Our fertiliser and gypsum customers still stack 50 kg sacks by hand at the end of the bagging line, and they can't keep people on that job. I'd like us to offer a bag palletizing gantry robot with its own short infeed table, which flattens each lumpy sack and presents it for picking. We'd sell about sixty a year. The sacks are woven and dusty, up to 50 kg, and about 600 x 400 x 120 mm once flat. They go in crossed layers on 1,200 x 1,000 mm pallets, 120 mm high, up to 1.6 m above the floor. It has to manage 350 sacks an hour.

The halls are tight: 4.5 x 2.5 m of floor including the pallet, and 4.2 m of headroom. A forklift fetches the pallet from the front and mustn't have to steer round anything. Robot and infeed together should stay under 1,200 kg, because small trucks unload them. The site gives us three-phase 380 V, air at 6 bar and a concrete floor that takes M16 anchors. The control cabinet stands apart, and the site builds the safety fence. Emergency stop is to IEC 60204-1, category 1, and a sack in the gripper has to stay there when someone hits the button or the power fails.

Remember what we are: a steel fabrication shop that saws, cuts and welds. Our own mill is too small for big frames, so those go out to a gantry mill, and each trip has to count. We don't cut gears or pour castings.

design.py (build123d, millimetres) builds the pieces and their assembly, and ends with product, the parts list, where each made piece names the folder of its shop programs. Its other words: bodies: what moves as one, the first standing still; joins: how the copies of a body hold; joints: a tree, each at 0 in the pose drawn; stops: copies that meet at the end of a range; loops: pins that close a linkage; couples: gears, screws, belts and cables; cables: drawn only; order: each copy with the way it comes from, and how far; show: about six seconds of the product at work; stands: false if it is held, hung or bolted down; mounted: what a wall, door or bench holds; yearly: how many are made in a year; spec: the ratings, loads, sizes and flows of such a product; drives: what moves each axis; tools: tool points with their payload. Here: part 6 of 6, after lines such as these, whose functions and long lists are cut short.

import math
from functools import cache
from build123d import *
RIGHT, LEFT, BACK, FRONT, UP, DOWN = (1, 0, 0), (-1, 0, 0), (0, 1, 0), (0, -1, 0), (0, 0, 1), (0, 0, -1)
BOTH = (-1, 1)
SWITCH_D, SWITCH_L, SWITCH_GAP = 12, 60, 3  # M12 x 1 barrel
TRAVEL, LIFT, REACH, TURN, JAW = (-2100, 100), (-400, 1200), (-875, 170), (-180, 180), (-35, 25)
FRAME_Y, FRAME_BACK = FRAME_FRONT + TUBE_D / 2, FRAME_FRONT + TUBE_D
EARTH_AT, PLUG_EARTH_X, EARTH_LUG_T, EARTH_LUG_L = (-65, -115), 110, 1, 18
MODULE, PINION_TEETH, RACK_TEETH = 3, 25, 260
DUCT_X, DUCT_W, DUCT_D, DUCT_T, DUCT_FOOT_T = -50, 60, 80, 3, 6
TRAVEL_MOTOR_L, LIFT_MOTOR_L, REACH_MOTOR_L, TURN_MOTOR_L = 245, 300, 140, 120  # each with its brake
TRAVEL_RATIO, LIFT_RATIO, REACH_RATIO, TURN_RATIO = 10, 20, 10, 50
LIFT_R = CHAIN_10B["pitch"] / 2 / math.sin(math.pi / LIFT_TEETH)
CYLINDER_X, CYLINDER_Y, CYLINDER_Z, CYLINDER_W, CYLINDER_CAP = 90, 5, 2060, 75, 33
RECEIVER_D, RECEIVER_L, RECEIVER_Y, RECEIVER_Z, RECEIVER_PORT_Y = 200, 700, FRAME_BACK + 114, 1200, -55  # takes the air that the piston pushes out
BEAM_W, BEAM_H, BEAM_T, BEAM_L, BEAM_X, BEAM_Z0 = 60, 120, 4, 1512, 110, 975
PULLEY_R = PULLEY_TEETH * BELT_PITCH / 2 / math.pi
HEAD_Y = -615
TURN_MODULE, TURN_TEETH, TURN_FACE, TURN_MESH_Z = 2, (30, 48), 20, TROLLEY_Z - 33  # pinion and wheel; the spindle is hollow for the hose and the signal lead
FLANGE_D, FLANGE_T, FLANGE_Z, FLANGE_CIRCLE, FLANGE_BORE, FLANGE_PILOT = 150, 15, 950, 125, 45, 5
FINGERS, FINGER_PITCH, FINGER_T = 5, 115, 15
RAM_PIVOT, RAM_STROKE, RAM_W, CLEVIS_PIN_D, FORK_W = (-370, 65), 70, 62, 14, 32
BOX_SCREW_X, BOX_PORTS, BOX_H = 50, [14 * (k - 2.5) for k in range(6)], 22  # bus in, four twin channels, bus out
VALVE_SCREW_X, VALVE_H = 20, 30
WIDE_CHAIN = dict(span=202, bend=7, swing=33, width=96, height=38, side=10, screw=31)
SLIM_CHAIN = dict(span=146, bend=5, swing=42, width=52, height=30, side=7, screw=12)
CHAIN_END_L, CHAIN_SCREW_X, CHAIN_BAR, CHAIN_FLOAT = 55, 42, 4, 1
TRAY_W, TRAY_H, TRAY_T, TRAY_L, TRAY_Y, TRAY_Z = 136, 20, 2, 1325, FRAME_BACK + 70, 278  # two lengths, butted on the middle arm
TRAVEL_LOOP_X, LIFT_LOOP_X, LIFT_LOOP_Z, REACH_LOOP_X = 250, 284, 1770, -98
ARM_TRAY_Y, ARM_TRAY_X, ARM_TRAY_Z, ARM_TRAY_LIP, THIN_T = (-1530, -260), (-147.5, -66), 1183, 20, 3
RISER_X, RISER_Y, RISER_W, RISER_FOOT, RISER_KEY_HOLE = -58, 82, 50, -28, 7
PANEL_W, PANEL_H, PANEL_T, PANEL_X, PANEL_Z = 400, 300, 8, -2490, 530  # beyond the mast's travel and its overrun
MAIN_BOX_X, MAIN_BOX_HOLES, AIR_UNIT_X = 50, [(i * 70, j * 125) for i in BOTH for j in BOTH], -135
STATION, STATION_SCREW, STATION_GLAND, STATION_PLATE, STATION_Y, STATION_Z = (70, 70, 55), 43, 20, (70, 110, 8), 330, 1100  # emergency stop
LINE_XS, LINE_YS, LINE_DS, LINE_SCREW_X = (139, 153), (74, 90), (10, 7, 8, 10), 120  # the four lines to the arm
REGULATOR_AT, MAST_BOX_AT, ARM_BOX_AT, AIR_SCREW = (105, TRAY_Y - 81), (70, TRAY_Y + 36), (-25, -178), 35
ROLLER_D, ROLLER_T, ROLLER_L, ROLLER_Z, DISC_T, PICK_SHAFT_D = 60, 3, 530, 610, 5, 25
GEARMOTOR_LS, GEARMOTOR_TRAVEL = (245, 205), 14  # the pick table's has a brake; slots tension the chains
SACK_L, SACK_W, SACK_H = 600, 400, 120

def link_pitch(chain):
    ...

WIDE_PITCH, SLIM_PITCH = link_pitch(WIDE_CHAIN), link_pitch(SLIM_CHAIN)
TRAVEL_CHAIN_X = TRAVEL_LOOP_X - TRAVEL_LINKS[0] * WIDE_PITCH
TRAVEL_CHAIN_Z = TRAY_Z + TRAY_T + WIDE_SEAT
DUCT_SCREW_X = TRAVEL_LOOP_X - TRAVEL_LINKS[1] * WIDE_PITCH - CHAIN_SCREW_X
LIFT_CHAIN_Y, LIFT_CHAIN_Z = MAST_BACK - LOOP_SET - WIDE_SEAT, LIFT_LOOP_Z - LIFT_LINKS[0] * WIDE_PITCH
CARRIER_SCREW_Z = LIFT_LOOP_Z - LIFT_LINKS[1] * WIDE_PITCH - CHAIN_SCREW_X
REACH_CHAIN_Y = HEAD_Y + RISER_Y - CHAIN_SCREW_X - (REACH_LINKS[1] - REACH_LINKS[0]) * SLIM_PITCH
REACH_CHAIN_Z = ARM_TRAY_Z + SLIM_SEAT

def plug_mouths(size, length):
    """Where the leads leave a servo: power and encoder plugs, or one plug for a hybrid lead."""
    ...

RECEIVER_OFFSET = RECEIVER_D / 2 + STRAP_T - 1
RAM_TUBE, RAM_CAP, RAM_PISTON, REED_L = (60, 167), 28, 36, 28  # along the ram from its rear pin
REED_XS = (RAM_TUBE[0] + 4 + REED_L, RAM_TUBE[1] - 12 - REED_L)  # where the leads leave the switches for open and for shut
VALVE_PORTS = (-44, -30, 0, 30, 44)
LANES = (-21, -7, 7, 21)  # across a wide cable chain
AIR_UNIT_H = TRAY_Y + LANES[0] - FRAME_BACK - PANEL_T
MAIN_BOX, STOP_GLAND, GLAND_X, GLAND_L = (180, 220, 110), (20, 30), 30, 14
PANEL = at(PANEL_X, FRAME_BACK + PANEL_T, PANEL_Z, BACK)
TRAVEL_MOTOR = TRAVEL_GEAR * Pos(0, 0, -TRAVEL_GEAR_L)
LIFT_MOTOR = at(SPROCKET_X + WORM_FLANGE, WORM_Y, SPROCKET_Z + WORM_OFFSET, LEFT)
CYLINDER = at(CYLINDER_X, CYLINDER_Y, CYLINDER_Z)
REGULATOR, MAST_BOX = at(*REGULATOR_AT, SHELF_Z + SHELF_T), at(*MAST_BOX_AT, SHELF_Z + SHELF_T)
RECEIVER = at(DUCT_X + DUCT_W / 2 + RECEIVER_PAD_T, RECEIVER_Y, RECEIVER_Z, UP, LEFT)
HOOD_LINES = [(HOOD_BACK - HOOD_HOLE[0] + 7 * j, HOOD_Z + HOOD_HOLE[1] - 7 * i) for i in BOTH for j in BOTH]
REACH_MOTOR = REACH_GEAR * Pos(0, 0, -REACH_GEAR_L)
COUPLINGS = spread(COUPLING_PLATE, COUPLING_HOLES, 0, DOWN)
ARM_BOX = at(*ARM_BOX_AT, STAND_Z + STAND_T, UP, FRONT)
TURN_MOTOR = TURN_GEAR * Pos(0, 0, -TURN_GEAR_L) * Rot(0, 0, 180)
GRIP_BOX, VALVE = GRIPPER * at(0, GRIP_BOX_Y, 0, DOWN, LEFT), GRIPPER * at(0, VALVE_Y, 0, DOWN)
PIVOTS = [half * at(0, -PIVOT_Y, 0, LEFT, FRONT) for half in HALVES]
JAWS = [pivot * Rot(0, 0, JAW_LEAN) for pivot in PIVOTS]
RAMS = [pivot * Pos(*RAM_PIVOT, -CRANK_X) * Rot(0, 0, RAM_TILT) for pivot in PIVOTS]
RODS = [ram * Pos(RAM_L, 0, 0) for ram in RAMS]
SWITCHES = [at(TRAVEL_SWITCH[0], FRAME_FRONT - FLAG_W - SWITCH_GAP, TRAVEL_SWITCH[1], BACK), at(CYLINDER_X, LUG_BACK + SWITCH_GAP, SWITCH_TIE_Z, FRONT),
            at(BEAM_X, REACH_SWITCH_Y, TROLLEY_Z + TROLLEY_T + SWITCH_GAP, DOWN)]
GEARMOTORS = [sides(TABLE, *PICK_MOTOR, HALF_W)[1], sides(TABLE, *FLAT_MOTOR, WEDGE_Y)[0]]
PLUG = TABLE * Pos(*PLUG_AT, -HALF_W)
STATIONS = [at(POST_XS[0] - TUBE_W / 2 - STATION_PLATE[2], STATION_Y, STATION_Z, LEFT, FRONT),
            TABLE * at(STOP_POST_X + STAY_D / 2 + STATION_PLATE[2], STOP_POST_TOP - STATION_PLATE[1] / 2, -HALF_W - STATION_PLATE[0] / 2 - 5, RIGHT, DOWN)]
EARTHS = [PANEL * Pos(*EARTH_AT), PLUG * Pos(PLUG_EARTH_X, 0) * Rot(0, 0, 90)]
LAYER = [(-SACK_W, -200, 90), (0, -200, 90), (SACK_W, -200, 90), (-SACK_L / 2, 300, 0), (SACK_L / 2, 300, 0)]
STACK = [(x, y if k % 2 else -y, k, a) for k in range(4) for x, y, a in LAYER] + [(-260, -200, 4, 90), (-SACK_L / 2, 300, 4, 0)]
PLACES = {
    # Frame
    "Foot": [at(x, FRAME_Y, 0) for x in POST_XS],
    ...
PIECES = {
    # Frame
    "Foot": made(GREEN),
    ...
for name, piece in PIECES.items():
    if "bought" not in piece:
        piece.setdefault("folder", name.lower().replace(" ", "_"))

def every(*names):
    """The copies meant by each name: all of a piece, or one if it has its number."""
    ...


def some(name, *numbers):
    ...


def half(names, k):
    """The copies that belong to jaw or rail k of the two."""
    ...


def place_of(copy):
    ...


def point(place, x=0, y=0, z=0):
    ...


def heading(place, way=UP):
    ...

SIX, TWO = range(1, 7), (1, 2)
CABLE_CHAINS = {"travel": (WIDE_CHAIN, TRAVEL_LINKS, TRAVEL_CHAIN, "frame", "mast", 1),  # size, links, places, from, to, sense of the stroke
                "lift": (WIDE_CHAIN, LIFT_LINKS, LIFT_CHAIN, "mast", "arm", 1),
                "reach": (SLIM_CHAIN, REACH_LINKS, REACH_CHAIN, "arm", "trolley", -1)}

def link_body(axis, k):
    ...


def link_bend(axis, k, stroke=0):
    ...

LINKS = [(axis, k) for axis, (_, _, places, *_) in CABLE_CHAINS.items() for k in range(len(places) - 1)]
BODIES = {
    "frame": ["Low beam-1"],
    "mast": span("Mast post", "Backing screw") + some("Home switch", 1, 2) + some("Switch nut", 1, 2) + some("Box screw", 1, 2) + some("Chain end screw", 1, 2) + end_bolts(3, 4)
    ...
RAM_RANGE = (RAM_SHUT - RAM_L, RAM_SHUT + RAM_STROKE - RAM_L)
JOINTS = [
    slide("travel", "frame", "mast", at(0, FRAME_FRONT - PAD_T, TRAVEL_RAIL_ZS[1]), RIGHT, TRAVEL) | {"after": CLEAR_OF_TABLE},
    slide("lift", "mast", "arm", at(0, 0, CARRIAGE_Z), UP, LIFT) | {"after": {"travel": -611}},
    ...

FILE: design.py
STOPS = [
    *[{"joint": "travel", "at": TRAVEL[k - 1], "between": ["Striker-1", f"Travel buffer-{k}"]} for k in TWO],
    *[{"joint": "lift", "at": LIFT[k - 1], "between": ["Rod lug-1", f"Lift buffer-{k}"]} for k in TWO],
    {"joint": "reach", "at": REACH[0], "between": ["Turn housing-1", "Reach buffer-1"]},
    {"joint": "reach", "at": REACH[1], "between": ["Gear case-1", "Reach buffer-2"]},
    *[{"joint": f"ram rod {k}", "at": end, "between": [f"Ram rod-{k}", f"Ram-{k}"]} for k in TWO for end in RAM_RANGE],
    {"joint": "swing frame", "at": 0, "between": ["Hanger cushion-1", "Tongue-1"]},
]

LOOPS = [
    *[{"between": [f"ram rod {k}", f"jaw {k}"], "at": point(RODS[k - 1]), "axis": heading(RODS[k - 1])} for k in TWO],
    *[{"between": [link_body(axis, len(places) - 2), carrier], "at": point(places[-1]), "axis": heading(places[-1])}
      for axis, (_, _, places, _, carrier, _) in CABLE_CHAINS.items()],
]


def couple(follows, drive, *between, **more):
    return {"follows": follows, "drive": drive, "between": every(*between), **more}


# The lift chain and the reach belt travel with their clamps; each is drawn as a closed loop that stands still
COUPLES = [
    couple("pinion", "travel", "Pinion", "Rack", ratio=math.degrees(2 / MODULE / PINION_TEETH)),
    couple("travel rotor", "pinion", "Travel sun", "Travel output", ratio=TRAVEL_RATIO, unit=True),
    couple("lift shaft", "lift", "Lift sprocket", "Chain comb", ratio=math.degrees(1 / LIFT_R), belt="Lift chain-1"),
    couple("lift rotor", "lift shaft", "Worm", "Worm wheel", ratio=LIFT_RATIO, unit=True),
    couple("lift idler", "lift shaft", "Idler sprocket", "Lift sprocket", belt="Lift chain-1"),
    couple("reach pulley", "reach", "Drive pulley", "Belt block", ratio=math.degrees(1 / PULLEY_R), belt="Reach belt-1"),
    couple("reach rotor", "reach pulley", "Reach sun", "Reach output", ratio=REACH_RATIO, unit=True),
    couple("reach idler", "reach pulley", "Idler pulley", "Drive pulley", belt="Reach belt-1"),
    couple("turn pinion", "turn", "Turn pinion", "Turn wheel", ratio=TURN_TEETH[1] / TURN_TEETH[0]),
    couple("turn rotor", "turn pinion", "Turn sun", "Turn output", ratio=TURN_RATIO, unit=True),
    *[couple(f"pick roller {k}", "pick drive", f"Roller sprocket-{k}", "Motor sprocket-1", belt="Pick chain-1") for k in SIX],
    *[couple(f"pick idler {k}", "pick drive", f"Pick idler-{k}", "Motor sprocket-1", belt="Pick chain-1", crossed=k <= FINGERS) for k in SIX],
    couple("square roller 6", "flattener drive", "Drive sprocket", "Flattener sprocket", belt="Short chain-1"),
    *[couple(f"square roller {k}", f"square roller {k + 1}", *some("Double sprocket", k, k + 1), belt=f"Loop chain-{k}") for k in SIX[-2::-1]],
]

# The lift's figures leave out the balancer's 1,200 to 1,600 N; its drive limits the peak to what the worm reducer bears
DRIVES = [
    {"joint": "travel", "by": every("Travel motor", "Travel rotor"), "rated": 1200, "peak": 3600, "speed": 1180, "brake": True},
    {"joint": "lift", "by": every("Lift motor", "Lift rotor"), "rated": 2850, "peak": 5700, "speed": 830, "brake": True},
    {"joint": "reach", "by": every("Reach motor", "Reach rotor"), "rated": 550, "peak": 1650, "speed": 1280, "brake": True},
    {"joint": "turn", "by": every("Turn motor", "Turn rotor"), "rated": 90, "peak": 180, "speed": 225, "brake": True},
    *[{"joint": f"jaw {k}", "by": [f"Ram-{k}", f"Ram rod-{k}"], "rated": 60, "peak": 70, "speed": 120} for k in TWO],
    {"joint": "pick drive", "by": every("Gearmotor", "Gearmotor shaft"), "rated": 10, "peak": 20, "speed": 600, "brake": True},
    {"joint": "flattener drive", "by": every("Flattener gearmotor", "Flattener gearmotor shaft"), "rated": 20, "peak": 40, "speed": 360},
]


# ---------------------------------------------------------------- what holds

def join(word, piece, *others):
    return [[copy, other, word] for copy in every(piece) for other in every(*others)]


def pairs(word, first, second, each=1):
    """Joins the copies of two pieces in their order, each of the second to so many of the first."""
    return [[copy, every(second)[k // each], word] for k, copy in enumerate(every(first))]


TIES = ("Mast tie", "Switch tie", "Cylinder tie", "Idler tie", "Lower saddle", "Upper saddle")
POSTS = ("Frame post-1", "Middle stub-1", "Frame post-2")
JOINS = [
    *[[f"Foot-{k + 1}", post, "weld"] for k, post in enumerate(POSTS)],
    *join("weld", "Low beam", *POSTS, "Middle post", *some("Travel pad", 1, 2), "Middle pad-1", "Home flag"),
    *join("weld", "Top beam", "Frame post", "Middle post", *some("Travel pad", 3, 4), "Middle pad-2", "Rack pad", "End stop"),
    *join("weld", "Frame post-1", "Tray arm-1", "Connector panel", "Stop plate"), ["Middle post-1", "Tray arm-2", "weld"], ["Frame post-2", "Tray arm-3", "weld"],
    *join("weld", "Mast post", *TIES, "Head plate"), *pairs("weld", "Lift pad", "Mast post", 2), *join("weld", "Head gusset", "Head plate", "Mast tie-2"),
    *join("weld", "Mast tie-2", "Tie pad"), *join("weld", "Travel shelf", "Striker"),
    *join("weld", "Idler tie", "Buffer ledge", "Jack lug"), *join("weld", "Cable duct", "Travel shelf", "Duct foot", "Receiver pad"),
    *join("weld", "Bracket shelf", "Bracket back", "Bracket cheek"), *join("weld", "Bracket back", "Bracket cheek"),
    *join("weld", "Carriage plate", "Rod lug", "Chain lug", "Arm beam", "Arm gusset"), *join("weld", "Arm beam", "Nose plate", "Stand wall", "Cross plate"),
    *pairs("weld", "Arm gusset", "Arm beam"), *pairs("weld", "Reach pad", "Arm beam", 2), *pairs("weld", "Hood bar", "Arm beam"),
    *join("weld", "Chain lug", "Chain comb"), *join("weld", "Reach shelf", "Switch bracket"), *join("weld", "Stand wall", "Coupling plate"),
    *join("weld", "Reach shelf", "Stand wall", "Cross plate"), *join("weld", "Idler ledge", "Arm beam-2", "Nose plate", "Draw lug"), *join("weld", "Hood bar-1", "Tray stay"),
    *join("weld", "Hood top", "Hood right", "Hood left", "Hood back"), *join("weld", "Hood back", "Hood right", "Hood left"),
    *join("weld", "Hood left", *some("Hood rest", 1, 2)), *join("weld", "Hood right", *some("Hood rest", 3, 4)),
    *join("weld", "Turn spindle", "Tool flange"), *join("weld", "Gripper plate", "Gripper cheek", "Outrigger"), *pairs("weld", "Ram lug", "Outrigger"),
    *join("weld", "Side channel", "End channel", "Trestle bar"), *pairs("weld", "Leg", "Trestle bar", 2), *pairs("weld", "Plate boss", "Side channel", 3),
    *[seam for name in ("Wedge plate", "Fence post", "Portal post") for seam in pairs("weld", name, "Side channel")],
    ["Slope rail-1", "Wedge plate-1", "weld"], ["Slope rail-2", "Wedge plate-2", "weld"], *join("weld", "Portal bar", "Portal post", "Tongue"),
    *join("weld", "Stop post", "Side channel-2", "Post plate"),
    *[[sleeve, post, "weld"] for sleeve, post in zip(every("Post sleeve"), ["Fence post-1", "Portal post-1", "Fence post-2", "Portal post-2", *some("Portal post", 1, 1, 2, 2)])],
    *[[copy, post, "weld"] for copy, post in zip(every("Post boss"), every("Fence post", "Portal post"))],
    *[[f"Bearing cup-{k}", "Near side plate-1" if k % 2 else "Far side plate-1", "weld"] for k in range(1, 13)],
    *[seam for kind in ("Pick", "Square", "Transfer", "Drum") for name in ("tube", "shaft") for seam in pairs("weld", f"{kind} disc", f"{kind} {name}", 2)],
    *join("weld", "Guard rim", "Guard face", "Guard tab"), *pairs("weld", "Fence stud", "Side fence", 2), *pairs("weld", "Fence flare", "Side fence"),
    *join("weld", "Guard rim", "Cover rim", "Cover face"), *join("weld", "Cover rim", "Cover face"),
    *join("weld", "Pick guard", "Guard arch", "Guard strip", "Guard skirt", "Guard spacer"),
    *join("weld", "Swing arm", "Swing shaft", "Swing brace"), *join("weld", "Swing brace", "Hanger lug"),
    *join("press", "Lift axle", "Idler inner ring-1"), *join("press", "Idler sprocket", "Idler outer ring-1"),
    *join("press", "Reach axle", *some("Idler inner ring", 2, 3)), *join("press", "Idler pulley", *some("Idler outer ring", 2, 3)),
    *join("press", "Turn spindle", "Spindle inner ring", "Turn wheel", "Spindle bush"), *join("press", "Gear case", "Case dowel"), *join("press", "Turn housing", "Lip seal"),
    *pairs("press", "Cup ring", "Pick shaft", 2),
    *join("press", "Tool flange", "Flange dowel"), *join("press", "Gripper cheek-1", *some("Jaw bush", 2, 3)), *join("press", "Gripper cheek-2", *some("Jaw bush", 1, 4)),
    *pairs("press", "Lever pin", "Jaw shaft", 2), *pairs("press", "Crank pin", "Jaw shaft"),
    *join("snap", "Turn housing", "Circlip"), *pairs("snap", "Pin clip", "Clevis pin"), *join("snap", "Hood right", "Grommet"),
    *[[f"Sack-{k + 1}", f"Sack-{j + 1}", "rests"] for k, (x, y, layer, _) in enumerate(STACK) for j, below in enumerate(STACK)
      if below[2] == layer - 1 and max(abs(below[0] - x), abs(below[1] - y)) <= SACK_L / 2],
    *[[f"Sack-{k + 1}", "Pallet-1", "rests"] for k in range(len(LAYER))],
]


# ---------------------------------------------------------------- cables and hoses

def run(body, d, *corners):
    """Points and headings along a line through these corners, each rounded to a little over three diameters."""
    corners = [Vector(*corner) for corner in corners]
    ways = [(b - a).normalized() for a, b in zip(corners, corners[1:])]
    stations = [(corners[0], ways[0])]
    for corner, before, after in zip(corners[1:], ways, ways[1:]):
        lead = (3 * d + 1) * math.tan(math.radians(before.get_angle(after)) / 2)
        stations += [(corner - before * lead, before), (corner + after * lead, after)]
    stations.append((corners[-1], ways[-1]))
    return [[body, [round(v, 2) for v in p], [round(v, 4) for v in way]] for k, (p, way) in enumerate(stations) if not k or (p - stations[k - 1][0]).length > 1.5]


def through_chain(axis, lane, layer=0):
    chain, _, places, *_ = CABLE_CHAINS[axis]
    return [[link_body(axis, k), point(place, link_pitch(chain) / 2, layer, lane), heading(place, RIGHT)] for k, place in enumerate(places[:-1])]


def cable(d, finish, *stretches):
    return {"d": d, "finish": finish, "through": [station for stretch in stretches for station in stretch]}


def lead(body, d, *corners):
    return cable(d, BLACK, run(body, d, *corners))


def plug(motor, size, length, k=0):
    return point(motor, *plug_mouths(size, length)[k])


def port(box, k, above=0):
    return point(box, BOX_PORTS[k], 0, BOX_H + above)


def off(p, x=0, y=0, z=0):
    return p[0] + x, p[1] + y, p[2] + z


def gland(lane, layer):
    return point(PANEL, MAIN_BOX_X + layer * GLAND_X, MAIN_BOX[1] / 2 + GLAND_L, TRAY_Y + LANES[lane] - FRAME_BACK - PANEL_T)


def to_mast(d, lane, layer, rise, *onward, start=None):
    """From the connector panel along the tray, through the travel chain and up the duct to that height."""
    start, x = start or gland(lane, layer), DUCT_X - layer * CHAIN_LAYER
    y, low, high = start[1], TRAVEL_CHAIN_Z + layer * CHAIN_LAYER, TRAVEL_CHAIN_Z + WIDE_CHAIN["span"] - layer * CHAIN_LAYER
    return (run("frame", d, start, (start[0], y, low), (TRAVEL_CHAIN_X - CHAIN_END_L, y, low)) + through_chain("travel", -LANES[lane], layer * CHAIN_LAYER)
            + run("mast", d, (DUCT_SCREW_X, y, high), (x, y, high), (x, y, rise), *onward))


def down_mast(k):
    """The corners of arm line k: through the mast, down beside its right post and round it to the lift chain."""
    (x, y, top), low, lane = ARM_LINES[k], 600 + 16 * k, LIFT_LOOP_X - LANES[k]
    return [(x, y, top), (x, y, low), (x, 160, low), (lane, 160, low), (lane, LIFT_CHAIN_Y, low), (lane, LIFT_CHAIN_Y, LIFT_CHAIN_Z)]


def to_arm(d, k, end_x, *onward):
    """Through the lift chain, in a sagging loop to the hood's grommet, and through its coupling to end_x."""
    lane, front, rise = LIFT_LOOP_X - LANES[k], LIFT_CHAIN_Y - WIDE_CHAIN["span"], 210 - 14 * (k // 2)
    y, z = HOOD_LINES[k]
    inner = point(COUPLINGS[k])[1:]
    across = [(125, y, z), (62, *inner), (end_x, *inner)]
    return through_chain("lift", -LANES[k]) + run("arm", d, (lane, front, CARRIER_SCREW_Z), (lane, front, 1020), (lane - 25, y, 965 + 10 * k), (rise, y, 1060), (rise, y, z),
                                                  *across, *onward)


def onto_tray(lane):
    return (REACH_LOOP_X - lane, ARM_TRAY_Y[1] + 25, REACH_CHAIN_Z), (REACH_LOOP_X - lane, REACH_CHAIN_Y, REACH_CHAIN_Z)


def to_trolley(d, lane, turn_y, *onward):
    x, z = REACH_LOOP_X - lane, REACH_CHAIN_Z + SLIM_CHAIN["span"]
    return through_chain("reach", lane) + run("trolley", d, (x, HEAD_Y + RISER_Y, z), (x, turn_y, z), *onward)


def to_gripper(d, lane, side, *onward):
    """Over the turn servo and down through the hollow spindle; these lines are made for torsion, and twist over about 425 mm."""
    x, y, top = 4.5 * side, HEAD_Y + RISER_Y + 48, 1405 + 5 * side
    return (to_trolley(d, lane, y, (REACH_LOOP_X - lane, y, top), (x, HEAD_Y, top), (x, HEAD_Y, top - 30))
            + run("gripper", d, (x, HEAD_Y, FLANGE_Z), *onward))

def jaw_hose(k, outlet, cap_x, cross_y, finish):
    start, mouth, out = point(VALVE, VALVE_PORTS[outlet], 19, 18), point(RAMS[k - 1], cap_x + RAM_CAP / 2, 0, -RAM_W / 2 - 12), -BOTH[k - 1] * 40
    stations = run("gripper", 6, start, off(start, y=-30), (start[0], HEAD_Y + cross_y, 880), (mouth[0] + out, HEAD_Y + cross_y, 880), off(mouth, out), mouth)
    return cable(6, finish, stations[:-1], [[f"ram {k}", *stations[-1][1:]]])


def reed_lead(k, end, box_port):
    """The leads of a ram's two switches share a twin plug."""
    s, low = BOTH[end], 858 - 6 * end
    start, drop = (point(RAMS[k - 1], REED_XS[end] - s * x, -31) for x in (0, 14.5))
    socket = off(port(GRIP_BOX, box_port), y=2 * s)
    stations = run("gripper", 4, start, drop, (*drop[:2], low), (socket[0], drop[1], low), (*socket[:2], low), socket)
    return cable(4, BLACK, [[f"ram {k}", *stations[0][1:]]], stations[1:])


BLACK, ORANGE, BLUE, EARTH = "black rubber", "#f0500e plastic", "#2060d0 plastic", "#78b020 plastic"
CHAIN_LAYER = 6.5
ARM_LINES = [(LINE_XS[k // 2], LINE_YS[k % 2], 1900 - 14 * k) for k in range(4)]  # reach servo, signals, air, turn servo
TRAVEL_POWER, TRAVEL_ENCODER = (plug(TRAVEL_MOTOR, 130, TRAVEL_MOTOR_L, k) for k in (0, 1))
LIFT_POWER, LIFT_ENCODER = (plug(LIFT_MOTOR, 130, LIFT_MOTOR_L, k) for k in (0, 1))
REACH_PLUG, TURN_PLUG = plug(REACH_MOTOR, 80, REACH_MOTOR_L), plug(TURN_MOTOR, 60, TURN_MOTOR_L)
AIR_OUT, AIR_SWITCH = point(PANEL, AIR_UNIT_X, 80, AIR_UNIT_H), point(PANEL, AIR_UNIT_X + 55, 0, AIR_UNIT_H)
AIR_IN, AIR_TO_BALANCER, AIR_TO_ARM = (point(REGULATOR, x, y, 45) for x, y in ((0, 35), (-12, -35), (12, -35)))
BALANCER_PORT, VALVE_IN = point(CYLINDER, -CYLINDER_W / 2 - 14, 0, CYLINDER_CAP / 2), point(VALVE, 0, 19, 18)
BALANCER_OUTLET = point(CYLINDER, 0, CYLINDER_W / 2 + 14, CYLINDER_CAP / 2)
RECEIVER_PORT = point(RECEIVER, -RECEIVER_OFFSET, RECEIVER_PORT_Y, RECEIVER_L / 2 + 14)
STATION_GLANDS = [point(place, STATION_GLAND, -STATION[1] / 2 - GLAND_L, STATION[2] / 2) for place in STATIONS]
STOP_IN = point(PANEL, MAIN_BOX_X + STOP_GLAND[0], -MAIN_BOX[1] / 2 - GLAND_L, STOP_GLAND[1])
TAILS = [point(place, 0, 0, -SWITCH_L) for place in SWITCHES + PLACES["Sack sensor"] + PLACES["Photocell"]]
MOTOR_ENDS = [point(motor, 0, 0, -length) for motor, length in zip(GEARMOTORS, GEARMOTOR_LS)]
SOCKETS = [point(PLUG, x, y, 70) for x, y in ((22, 10), (0, 10), (-22, 10), (-12, -10), (12, -10))]
CABLES = [
    cable(10, BLACK, to_mast(10, 1, -1, 1800, (*TRAVEL_POWER[:2], 1800), TRAVEL_POWER)),
    cable(7, BLACK, to_mast(7, 0, 1, TRAVEL_ENCODER[2] - 22, off(TRAVEL_ENCODER, -86, z=-22), off(TRAVEL_ENCODER, z=-22), TRAVEL_ENCODER)),
    cable(11, BLACK, to_mast(11, 2, -1, 1790, (178, TRAY_Y + LANES[2], 1790), (178, 240, 1790), (178, 240, 2250), off(LIFT_POWER, -40, 105), off(LIFT_POWER, -40), LIFT_POWER)),
    cable(7, BLACK, to_mast(7, 3, 1, 1815, (192, TRAY_Y + LANES[3], 1815), (192, 240, 1815), (192, 240, 2300), off(LIFT_ENCODER, -22, 65), off(LIFT_ENCODER, -22), LIFT_ENCODER)),
    cable(10, ORANGE, to_mast(10, 1, 1, ARM_LINES[0][2], off(ARM_LINES[0], y=378), *down_mast(0)), to_arm(10, 0, -80, off(REACH_PLUG, -107), REACH_PLUG)),
    cable(10, ORANGE, to_mast(10, 2, 1, ARM_LINES[3][2], off(ARM_LINES[3], y=376), *down_mast(3)), to_arm(10, 3, -110, *onto_tray(12)),
          to_trolley(10, 12, TURN_PLUG[1] + 35, off(TURN_PLUG, y=35), TURN_PLUG)),
    cable(7, BLACK, to_mast(7, 3, -1, 1772, port(MAST_BOX, 0, 35), port(MAST_BOX, 0))),
    cable(7, BLACK, run("mast", 7, port(MAST_BOX, 5), port(MAST_BOX, 5, 149), off(ARM_LINES[1], y=405), *down_mast(1)),
          to_arm(7, 1, -72, off(port(ARM_BOX, 0, 36), -47), port(ARM_BOX, 0, 36), port(ARM_BOX, 0))),
    cable(7, BLACK, run("arm", 7, port(ARM_BOX, 5), port(ARM_BOX, 5, 36), off(port(ARM_BOX, 5, 36), -61), off(port(ARM_BOX, 5, -49), -61), onto_tray(-12)[1]),
          to_gripper(7, -12, 1, (4.5, HEAD_Y, 868), port(GRIP_BOX, 0, 48), port(GRIP_BOX, 0))),
    cable(8, BLUE, to_mast(8, 0, -1, AIR_IN[2], off(AIR_IN, y=25), AIR_IN, start=AIR_OUT)),
    cable(8, BLUE, run("mast", 8, AIR_TO_BALANCER, off(AIR_TO_BALANCER, y=-175), (10, 165, 1800), off(BALANCER_PORT, -28, z=-125), off(BALANCER_PORT, -28), BALANCER_PORT)),
    cable(8, ORANGE, run("mast", 8, AIR_TO_ARM, off(AIR_TO_ARM, y=-40), off(ARM_LINES[2], y=150), *down_mast(2)), to_arm(8, 2, -98, *onto_tray(0)),
          to_gripper(8, 0, -1, (-4.5, HEAD_Y, VALVE_IN[2]), off(VALVE_IN, y=-40), VALVE_IN)),
    cable(12, BLACK, run("mast", 12, BALANCER_OUTLET, off(BALANCER_OUTLET, y=85), off(BALANCER_OUTLET, 18, 135, -15), off(RECEIVER_PORT, 10, -40, 335), off(RECEIVER_PORT, z=170), RECEIVER_PORT)),
    jaw_hose(1, 4, RAM_TUBE[0] - RAM_CAP, 80, BLUE), jaw_hose(1, 3, RAM_TUBE[1], 55, ORANGE),
    jaw_hose(2, 1, RAM_TUBE[0] - RAM_CAP, -80, BLUE), jaw_hose(2, 0, RAM_TUBE[1], 25, ORANGE),
    *[reed_lead(k, end, box_port) for k, box_port in zip(TWO, (1, 3)) for end in (0, 1)],
    lead("gripper", 4, port(GRIP_BOX, 4), port(GRIP_BOX, 4, 24), point(VALVE, -56, 0, VALVE_H + 16), point(VALVE, -56, 0, VALVE_H)),
    lead("gripper", 4, TAILS[3], off(TAILS[3], z=14), off(TAILS[3], y=-150, z=14), off(port(GRIP_BOX, 2, 28), y=-105), port(GRIP_BOX, 2, 28), port(GRIP_BOX, 2)),
    lead("arm", 4, TAILS[2], off(TAILS[2], z=45), off(TAILS[2], -BEAM_X, 110, 45), off(port(ARM_BOX, 2, 20), 28), port(ARM_BOX, 2, 20), port(ARM_BOX, 2)),
    lead("mast", 4, TAILS[0], off(TAILS[0], y=-19), off(TAILS[0], 131, -19), (161, 106, 270), (161, 106, 1760), (161, MAST_BOX_AT[1] - 25, 1760), off(port(MAST_BOX, 3, 23), 30, -25), port(MAST_BOX, 3, 23), port(MAST_BOX, 3)),
    lead("mast", 4, TAILS[1], off(TAILS[1], y=17), off(TAILS[1], 76, 17), (166, 172, 530), (166, 106, 530), (166, 106, 1752), (166, MAST_BOX_AT[1] + 16, 1752), off(port(MAST_BOX, 4, 15), 22, 16), port(MAST_BOX, 4, 15), port(MAST_BOX, 4)),
    lead("frame", 4, AIR_SWITCH, off(AIR_SWITCH, 13), off(AIR_SWITCH, 13, z=-150), off(gland(0, -1), z=-26), gland(0, -1)),
    lead("frame", 6, STATION_GLANDS[0], off(STATION_GLANDS[0], z=-270), off(STOP_IN, z=50), STOP_IN),
    cable(4, EARTH, run("frame", 4, *[point(EARTHS[0], *p) for p in ((0, EARTH_LUG_L, 3.5), (0, 40, 3.5), (19, 40, 15))])),
    cable(4, EARTH, run("frame", 4, *[point(EARTHS[1], *p) for p in ((0, EARTH_LUG_L, 3.5), (0, 30, 3.5), (14, 55, 30), (14, 68, 30))])),
    lead("frame", 7, MOTOR_ENDS[0], off(MOTOR_ENDS[0], y=-45), (150, -660, 510), (SOCKETS[0][0], -660, 510), off(SOCKETS[0], y=-60), SOCKETS[0]),
    lead("frame", 7, MOTOR_ENDS[1], off(MOTOR_ENDS[1], y=50), (150, -687, 510), (SOCKETS[1][0], -687, 510), off(SOCKETS[1], y=-60), SOCKETS[1]),
    lead("frame", 4, TAILS[4], off(TAILS[4], y=-18), off(TAILS[4], -28, -18, -60), off(TAILS[4], -28, 20, -106), off(TAILS[4], -28, 110, -106), off(SOCKETS[2], y=-260), SOCKETS[2]),
    lead("frame", 4, TAILS[5], off(TAILS[5], y=18), off(TAILS[5], y=18, z=-330), off(TAILS[5], y=-160, z=-330), off(SOCKETS[3], y=-80), SOCKETS[3]),
    cable(6, BLACK, run("frame", 6, SOCKETS[4], off(SOCKETS[4], y=-120), (40, -800, 400), (570, -870, 400), (585, -880, 350)),
          [["frame", [645, -940, 302], [0.95, -0.3, 0]]],  # it sags below the side channel
          run("frame", 6, (760, -950, 325), (860, -935, 338), (875, -870, 338), (875, -820, 360), (1000, -700, 360), (1150, -500, 335), (1289, -345, 335), (1289, -345, 700),
              off(STATION_GLANDS[1], z=-40), STATION_GLANDS[1])),
]


# ---------------------------------------------------------------- order of assembly

OUT, IN = "along its own z", "against its own z"


def put(what, way=OUT, travel=60):
    """One step for each direction that these copies come from; a list of moves leads from their place outward."""
    copies = every(what) if isinstance(what, str) else every(*what)
    if isinstance(way, list):
        return [{"put": copies, "path": way}]
    ways = {}
    for copy in copies:
        ways.setdefault(tuple(heading(place_of(copy), UP if way == OUT else DOWN)) if way in (OUT, IN) else way, []).append(copy)
    return [{"put": batch, "from": list(source), "travel": travel} for source, batch in ways.items()]


def each(what, way=OUT, travel=60):
    return [step for copy in (every(what) if isinstance(what, str) else every(*what)) for step in put(copy, way, travel)]


def first(*what):
    return [{"put": every(*what)}]


def laid_in(how, *what):
    return [{"put": [copy], "in_place": how} for copy in every(*what)]


def group(name, way, travel, *steps):
    """Built aside, then put in as one."""
    return [{"group": name, "steps": [step for part in steps for step in part]}, *put(f"@{name}", way, travel)]


def bolt_end(*numbers):
    return put(some("Tray end screw", *numbers)) + put(some("Tray end nut", *numbers), OUT, 25)


def stop_station(k):
    return put([f"Stop station-{k}", f"Stop button-{k}"]) + put(some("Station screw", 2 * k - 1, 2 * k))


def cable_chain(axis):  # it comes as one length whose links are snapped together, and is laid in by hand
    return laid_in("threaded", *[f"{axis} link-{k}" for k in range(1, len(PLACES[f"{axis} link"]) + 1)], f"{axis} moving end")


def welded_roller(kind, k):
    return [*first(f"{kind} shaft-{k}"), *put(f"{kind} tube-{k}", FRONT, 700), *put(some(f"{kind} disc", 2 * k - 1, 2 * k), OUT, 130)]


def bearing_unit(name, k, way=OUT, travel=60):
    return put([f"{name} block-{k}", f"{name} ring-{k}"], way, travel)


def key_in(k):
    return put(f"Square key-{k}", tuple(heading(place_of(f"Square key-{k}"), FRONT)), 8)


def jaw(k):
    out, shaft = heading(PIVOTS[k - 1]), heading(PIVOTS[k - 1], DOWN)
    return [*put(f"Jaw shaft-{k}", tuple(shaft), 260), *put(f"Jaw lever-{2 * k}", tuple(out), 30), *put(f"Jaw lever-{2 * k - 1}", tuple(shaft), 70),
            *put(f"Jaw crank-{k}", tuple(shaft), 30), *put(half(["Lever pin", "Crank pin"], k), IN, 50),
            *group(f"jaw {k}", tuple(heading(JAWS[k - 1], LEFT)), 60, first(f"Jaw bar-{2 * k - 1}"), put(half(["Finger"], k), tuple(heading(JAWS[k - 1], LEFT))),
                   put(f"Jaw bar-{2 * k}"), put(half(["Finger screw"], k), OUT, 40)),
            *put(half(["Lever screw"], k), OUT, 45),
            *put([f"Ram-{k}", f"Ram rod-{k}"], UP, 80),
            *put(some("Clevis pin", k, k + 2), IN, 45), *each(some("Pin clip", k, k + 2), tuple(heading(RAMS[k - 1], LEFT)), 30)]


FRAME_STEPS = [
    first("Foot"), put(POSTS, UP), put("Low beam", FRONT, 260), put("Middle post", UP), put("Top beam", UP, 200), put(["Travel pad", "Middle pad", "Home flag"], FRONT),
    each(["Rack pad", "End stop"], UP), put(["Tray arm", "Connector panel"], BACK), put("Stop plate"),
    put("Travel rail"), put("Travel rail screw", OUT, 45), each(some("Travel block", 1, 3, 2, 4), RIGHT, 480),
    put("Rack"), put("Rack screw", OUT, 45), each("Cable tray"), put("Tray screw"),
    put(["Connector box", "Air unit"]), put("Panel screw"), stop_station(1), put("Earth lug-1"), put("Earth screw-1"),
    put("Travel fixed end", UP), bolt_end(1, 2),
]
MAST_STEPS = [
    first("Mast post-1"), put(TIES, RIGHT), put("Mast post-2", RIGHT), put("Lift pad"), put("Head plate"), put("Head gusset", BACK), put(["Buffer ledge", "Jack lug", "Tie pad"], FRONT),
    put("Lift rail"), put("Lift rail screw", OUT, 45), each(some("Lift block", 2, 4, 1, 3), DOWN, 1000), put("Lift axle"), put("Axle washer"), put("Axle nut"),
    group("jack screw", UP, 40, first("Jack screw"), put("Jack nut", DOWN, 45)),
    put(some("Home switch", 1, 2), IN, 70), put(some("Switch nut", 1, 2)), put("Chain backing", RIGHT), put("Backing screw"), put("Lift fixed end", FRONT), bolt_end(3, 4),
    put("Cable clamp"), put("Cable clamp screw"),
]
LIFT_DRIVE_STEPS = [
    put(["Lift reducer", "Worm wheel", "Worm"], UP), put("Lift reducer bolt", OUT, 40), put(["Lift motor", "Lift rotor"], IN), put("Lift motor screw", OUT, 30), put("Hub screw-2"),
    group("lift shaft", FRONT, 160, first("Lift shaft"), put(["Wheel key", "Sprocket key"], RIGHT, 15)),
    put("Lift sprocket"), put("Lift washer"), put("Lift shaft screw"),
    group("lift idler", FRONT, 30, first("Idler sprocket"), put(["Idler inner ring-1", "Idler outer ring-1"], FRONT, 20)), put("End washer-1"), put("End bolt-1"),
    put("Lift buffer-1"),
]
TRAVEL_DRIVE_STEPS = [
    first("Travel shelf"), put(["Striker", "Cable duct"], DOWN), put("Duct foot", DOWN), put("Receiver pad", IN),
    put(["Travel reducer", "Travel output", "Travel sun"], IN), put("Travel reducer screw"), put("Pinion"), put("Pinion washer"), put("Pinion bolt"),
    put(["Balance regulator", "Sensor box-1"]), put(["Regulator screw", *some("Box screw", 1, 2)]),
    put(["Travel motor", "Travel rotor"], IN), put("Travel motor screw", OUT, 30), put("Hub screw-1"),
]
TURN_UNIT_STEPS = [
    first("Turn housing"), put("Lip seal", IN, 12), group("spindle", DOWN, 230, first("Turn spindle"), put("Tool flange", IN, 25), put("Flange dowel", DOWN, 20)),
    put(["Spindle outer ring-1", "Spindle inner ring-1"], UP, 160), put(["Inner spacer", "Outer spacer"], UP, 140),
    put(["Spindle outer ring-2", "Spindle inner ring-2"], UP, 70), put("Circlip"),
    put("Turn key", [[10, 0, 0], [0, 0, 80]]), group("gear case", UP, 70, first("Gear case"), put("Case dowel", UP, 20)), put("Turn wheel", UP, 80), put("Lock nut"), put("Spindle bush", OUT, 15),
]
ARM_STEPS = [
    first("Carriage plate"), put(["Rod lug", "Chain lug"], BACK), put("Chain comb", LEFT, 30), put("Arm beam", FRONT), put("Arm gusset", DOWN), put("Nose plate"), each("Reach pad"), put("Hood bar"),
    put(["Stand wall", "Idler ledge", "Tray stay"], UP), put("Draw lug"), put("Cross plate", UP, 130), put("Coupling plate", UP, 150), put("Reach shelf"), put("Switch bracket", FRONT),
    put(["Lead coupling", "Signal coupling", "Hose union"], OUT, 200),  # parted here from below, the leads are drawn out and the hood comes off
    put(["Reach reducer", "Reach output", "Reach sun"], IN), put("Reach reducer screw", OUT, 30), put("Drive pulley", DOWN, 40), put("End washer-3", OUT, 25), put("End bolt-3", OUT, 35),
    put(["Reach motor", "Reach rotor"], IN), put("Reach motor screw", OUT, 25), put("Hub screw-3"),
    put("Reach rail"), *[put(half(["Reach rail screw"], k), OUT, 35) for k in TWO], each(some("Reach block", 1, 3), BACK, 435), each(some("Reach block", 2, 4), BACK, 325), put("Reach buffer", OUT, 15),
    put("Home switch-3", IN, 50), put("Switch nut-3", OUT, 40), put("Sensor box-2"), put(some("Box screw", 3, 4)),
    group("trolley", UP, 260, first("Trolley plate"), put(["Turn reducer", "Turn output", "Turn sun"], IN), put("Turn reducer screw"), put("Turn pinion"), put("Hub screw-5"),
          put(["Turn motor", "Turn rotor"], IN), put("Turn motor screw", OUT, 25), put("Hub screw-4"), put("Belt block", UP), put("Belt block screw", OUT, 90),
          group("turn unit", DOWN, 60, *TURN_UNIT_STEPS), each(["Housing screw", "Case screw"], OUT, 70)),
    put("Trolley screw"), put("Idler slide"), put("Slide washer"), put("Slide bolt"), put("Draw screw"), put("Reach axle"),
    group("reach idler", UP, 45, first("Idler pulley"), put(["Idler inner ring-2", "Idler outer ring-2"], DOWN, 20), put(["Idler inner ring-3", "Idler outer ring-3"], UP, 20)),
    put("End washer-2"), put("End bolt-2"), laid_in("wound", "Reach belt"), put("Belt clamp", UP, 70), put("Belt clamp screw", OUT, 30),
    put("Chain riser"), put("Riser screw"), put("Arm tray", [[0, 0, 2], [-100, 0, 0]]), put("Arm tray screw"),
    put("Reach fixed end", UP), bolt_end(5, 6), cable_chain("Reach"), bolt_end(7, 8),
]
GRIPPER_STEPS = [
    first("Gripper plate"), put("Gripper cheek", DOWN), put("Outrigger", IN), put("Ram lug", UP), put("Jaw bush", OUT, 25),
    put(["Jaw valve", "Sensor box-3"]), put(["Valve screw", *some("Box screw", 5, 6)]), put("Sack sensor", OUT, 30), put("Switch nut-4"), jaw(1), jaw(2),
]
CONVEYOR_STEPS = [
    first("Side channel-1"), put("End channel", BACK), put("Side channel-2", BACK), put("Trestle bar", DOWN), put("Leg", DOWN), put("Plate boss"),
    put("Wedge plate", UP), put("Slope rail"), put("Fence post"), put("Portal post"), put(["Post sleeve", "Post boss"]), put("Portal bar"), put("Tongue"),
    put("Stop post"), put("Post plate"), stop_station(2),
    put(["Flattener gearmotor", "Flattener gearmotor shaft"], IN, 50), put(some("Gearmotor screw", 5, 6, 7, 8)),
    group("far side", BACK, 60, first("Far side plate"), put(some("Bearing cup", *range(2, 13, 2))),
          put(["Gearmotor-1", "Gearmotor shaft-1"], IN, 50), put(some("Gearmotor screw", 1, 2, 3, 4)), put("Conveyor plug"), put("Plug screw"), put("Earth lug-2"), put("Earth screw-2"),
          put("Photocell-2", IN), put("Switch nut-6"), put("Idler spacer"), put(["Pick idler", "Pick idler ring"]), put("Idler bolt"), put("Idler nut", OUT, 25)),
    put("Tie rod", FRONT), put(some("Side bolt", *range(6, 11))),
    *[group(f"pick roller {k}", FRONT, 80, welded_roller("Pick", k), *[put([f"Cup bearing-{n}", f"Cup ring-{n}"], IN, 65) for n in (2 * k - 1, 2 * k)]) for k in SIX],
    group("near side", FRONT, 60, first("Near side plate"), put(some("Bearing cup", *range(1, 13, 2))), put("Photocell-1", IN), put("Switch nut-5")),
    put(some("Side bolt", *range(1, 6))), put("Shaft sleeve"), put("Shaft washer"), put("Shaft screw"),
    group("transfer roller", UP, 60, welded_roller("Transfer", 1), bearing_unit("Pillow", 13, FRONT), bearing_unit("Pillow", 14, BACK)),
    *[group(f"square roller {k}", [[0, 0, 110], [-250, 0, 0], [0, 0, 500]] if k == 2 else UP, 60, welded_roller("Square", k), bearing_unit("Pillow", 2 * k - 1, FRONT, 110), bearing_unit("Pillow", 2 * k, BACK)) for k in SIX],
    put("Pillow washer", OUT, 30), put("Pillow bolt", OUT, 35), put(some("Collar screw", *range(1, 15)), OUT, 30),
    put(["Motor sprocket", "Flattener sprocket", "Roller sprocket"]), key_in(7), put("Drive sprocket", IN, 70), *map(key_in, SIX), put("Double sprocket"), each("Set screw", OUT, 20),
    laid_in("wound", "Pick chain", "Short chain", "Loop chain"),
    group("pick guard", BACK, 60, first("Pick guard"), put(["Guard arch", "Guard skirt", "Guard spacer"]), put("Guard strip", FRONT)), put("Guide screw"),
    group("chain guard", FRONT, 60, first("Guard rim"), put("Guard face"), put("Guard tab", DOWN), put("Cover rim", IN), put("Cover face")), put("Guard screw"),
    *[group(f"fence {k}", way, 110, first(f"Side fence-{k}"), put(f"Fence flare-{k}", RIGHT, 30), put(some("Fence stud", 2 * k - 1, 2 * k)), put(some("Fence nut", 2 * k - 1, 2 * k), IN, 60))
      for k, way in zip(TWO, (BACK, FRONT))],
    put(some("Fence nut", 5, 6, 7, 8)),
    group("swing frame", RIGHT, 520, first("Swing shaft"), put("Swing arm-1", FRONT, 70), group("drum", BACK, 60, welded_roller("Drum", 1)), put("Swing brace", BACK),
          put("Swing arm-2", BACK, 70), put("Hanger lug", UP), bearing_unit("Drum", 1), bearing_unit("Drum", 2), put("Drum bolt", OUT, 25),
          bearing_unit("Oval", 1, FRONT), bearing_unit("Oval", 2, BACK), put(some("Collar screw", 15, 16, 17, 18), OUT, 30)),
    put("Portal bolt"), put("Portal nut", OUT, 20), put("Eye bolt", [[-8, 0, 0], [0, 0, -62], [0, 100, 0]]), put("Eye screw"), put("Eye nut"),
    put("Hanger cushion", OUT, 90), put("Hanger washer", OUT, 90), each("Hanger nut", OUT, 90),
]
ORDER = [step for part in (
    *FRAME_STEPS,
    group("mast", FRONT, 100, *MAST_STEPS), put("Saddle screw"),
    group("travel drive", BACK, 100, *TRAVEL_DRIVE_STEPS), put("Shelf screw"), put("Mesh shim", UP, 30), put("Travel buffer", IN, 130), put("Lock ring", OUT, 110), *LIFT_DRIVE_STEPS,
    cable_chain("Travel"), put(some("Chain end screw", 1, 2)),
    group("arm", FRONT, 200, *ARM_STEPS), put("Carriage screw"), laid_in("wound", "Lift chain"),
    *[put(name, [[-70, 0, 0], [0, 600, 0]]) for name in ("Clamp spacer", "Chain clamp", "Chain clamp screw")], put("Air receiver", BACK, 250), put("Receiver bolt"),
    group("cylinder bracket", FRONT, 60, first("Bracket shelf"), put("Bracket back", DOWN), put("Bracket cheek", DOWN), put("Lift buffer-2", OUT, 15)), put("Bracket screw"),
    group("cylinder", UP, 1300, first("Balance cylinder", "Cylinder rod"), put("Rod nut-1", DOWN, 45)), put("Cylinder screw"), put("Rod nut-2"),
    put("Carrier spacer"), put("Chain carrier"), put("Carrier screw"), cable_chain("Lift"), put(some("Chain end screw", 3, 4)),
    group("gripper", DOWN, 40, *GRIPPER_STEPS), put("Flange screw"),
    group("hood", UP, 420, first("Hood top"), put("Hood right"), put("Hood left", LEFT), put("Hood back", BACK), put("Hood rest", DOWN, 30), put("Grommet", OUT, 10)), put("Hood strip"), put("Hood screw"),
    group("conveyor", FRONT, 900, *CONVEYOR_STEPS),
    put("Pallet", FRONT), each("Sack", UP, 130),
) for step in part]


# ---------------------------------------------------------------- one cycle of work

def show(*stations):
    steps, now = [], {}
    for seconds, goal in stations:
        count = max([1, *(math.ceil(abs(goal[axis] - now.get(axis, 0)) / 2 / WIDE_PITCH - 0.01) for axis in CABLE_CHAINS if axis in goal)])
        for n in range(1, count + 1):
            move = {name: now.get(name, 0) + (value - now.get(name, 0)) * n / count for name, value in goal.items()}
            move |= {link_body(axis, k): link_bend(axis, k, move[axis]) - link_bend(axis, k) for axis, k in LINKS if axis in move and k not in FREE_LINKS[axis]}
            steps.append({"move": {name: round(value, 3) for name, value in move.items()}, "seconds": seconds / count, "steady": count > 1})
        now |= goal
    return steps


def jaws(angle):
    return {f"jaw {k}": angle for k in TWO}


FREE_LINKS = {"travel": (18, 51, 53), "lift": (15, 33, 41), "reach": (0, 16, 19)}
SHOW = show(
    (0.6, {"pick drive": 360, "flattener drive": 180, "transfer roller": 240, "drum": -60, "swing frame": 5, "reach": -45}),
    (0.3, {"lift": -30, "swing frame": 0}),
    (0.5, jaws(JAW[0])),
    (0.6, {"lift": 360}),
    (1.5, {"travel": -1060, "reach": -540, "turn": 90}),
    (0.5, {"lift": 90}),
    (0.5, jaws(JAW[1])),
    (0.5, {"lift": 360}),
    (1.5, {"travel": 0, "reach": 0, "turn": 0, **jaws(0), "pick drive": 1080, "flattener drive": 630}),
    (0.5, {"lift": 0}),
)

product = {
    "name": "Single-column bag palletizer",
    "yearly": 60,
    "pieces": PIECES,
    "bodies": BODIES,
    "joins": JOINS,
    "joints": JOINTS,
    "stops": STOPS,
    "loops": LOOPS,
    "couples": COUPLES,
    "drives": DRIVES,
    "tools": [{"on": "Gripper plate-1", "at": [0, HEAD_Y, ROLLER_Z + (ROLLER_D + SACK_H) / 2], "payload_kg": 50}],
    # Supply, from the cabinet through the two sockets of the connector box (40 A a power pole):
    #   380 V three-phase, 25 A, to four servo drives; 24 V DC, 5 A; air at 6 bar through the filter regulator.
    #   travel servo, 4 A (12 A peak), and its 24 V 0.8 A brake: drive 1 and its brake output, power lead 4 x 1.5 + 2 x 0.75 and encoder lead, travel chain
    #   lift servo, 7.5 A (22 A peak for a second), and its 24 V 0.9 A brake: drive 2 and its brake output, power lead 4 x 2.5 + 2 x 0.75 and encoder lead, travel chain
    #   reach servo, 2.2 A (6.6 A peak), and turn servo, 1.3 A (4 A peak), each with a 24 V 0.4 A brake: drives 3 and 4, one hybrid lead 4 x 1 + brake pair + encoder pair each, through the chains
    #   signals: one EtherCAT P lead (bus, 24 V for sensors, 24 V for outputs) from box to box, out of port 6 into port 1; each of ports 2 to 5 has two channels
    #     mast box: travel and lift switches; arm box: reach switch; gripper box: open and shut switch of each ram, sack sensor (10 mA each), jaw valve (2 x 0.13 A)
    #     the controller keeps the jaws shut while the reach switch is made, and ramps travel at 2 m/s2, which a sack on the tines bears
    #   pressure switch and dump valve (24 V 0.2 A): one lead of five cores to the connector box
    #   two stop buttons, on the left post and at the infeed: two channels in series to a safety relay with a delayed contact (IEC 60204-1, category 1)
    #     at once: all drives brake on their ramps, both contactors drop, the dump valve vents the supply, and the outputs' 24 V goes off, so that the jaw valve centres and the jaws stand
    #     after 0.7 s: torque off and all brakes set. When the mains fail the drives short their windings and the brakes set: travel stops within 0.15 m
    #   gearmotors, 380 V 0.45 A with brake and 0.6 A: two contactors, 24 V: controller inputs; all through the conveyor's socket
    #   earth: a 6 mm2 wire from each socket to a stud of its own on the frame and on the conveyor; mast, arm and trolley through their servos' earth cores and bare seats
    #   fuses, motor breakers and the main switch are in the cabinet; the cell's fence and its interlock are the site's
    #   air: shut-off, filter regulator, dump valve, travel chain, balance regulator; from there 4.2 bar to the cylinder and its receiver, and 6 bar through both chains and the spindle to the jaw valve
    #     for service the shut-off is locked, the rams are vented by the valve's hand override, and the receiver by its drain
    "cables": CABLES,
    "order": ORDER,
    "show": SHOW,
    "stands": False,
    "mounted": every("Foot", "Leg", "Pallet"),  # only the feet are anchored; conveyor and pallet stand on the floor by their weight
    "spec": {"grams": 955000, "volts": 380, "watts": 6000},  # the mass is an estimate: 785 kg of robot and 170 kg of conveyor
}
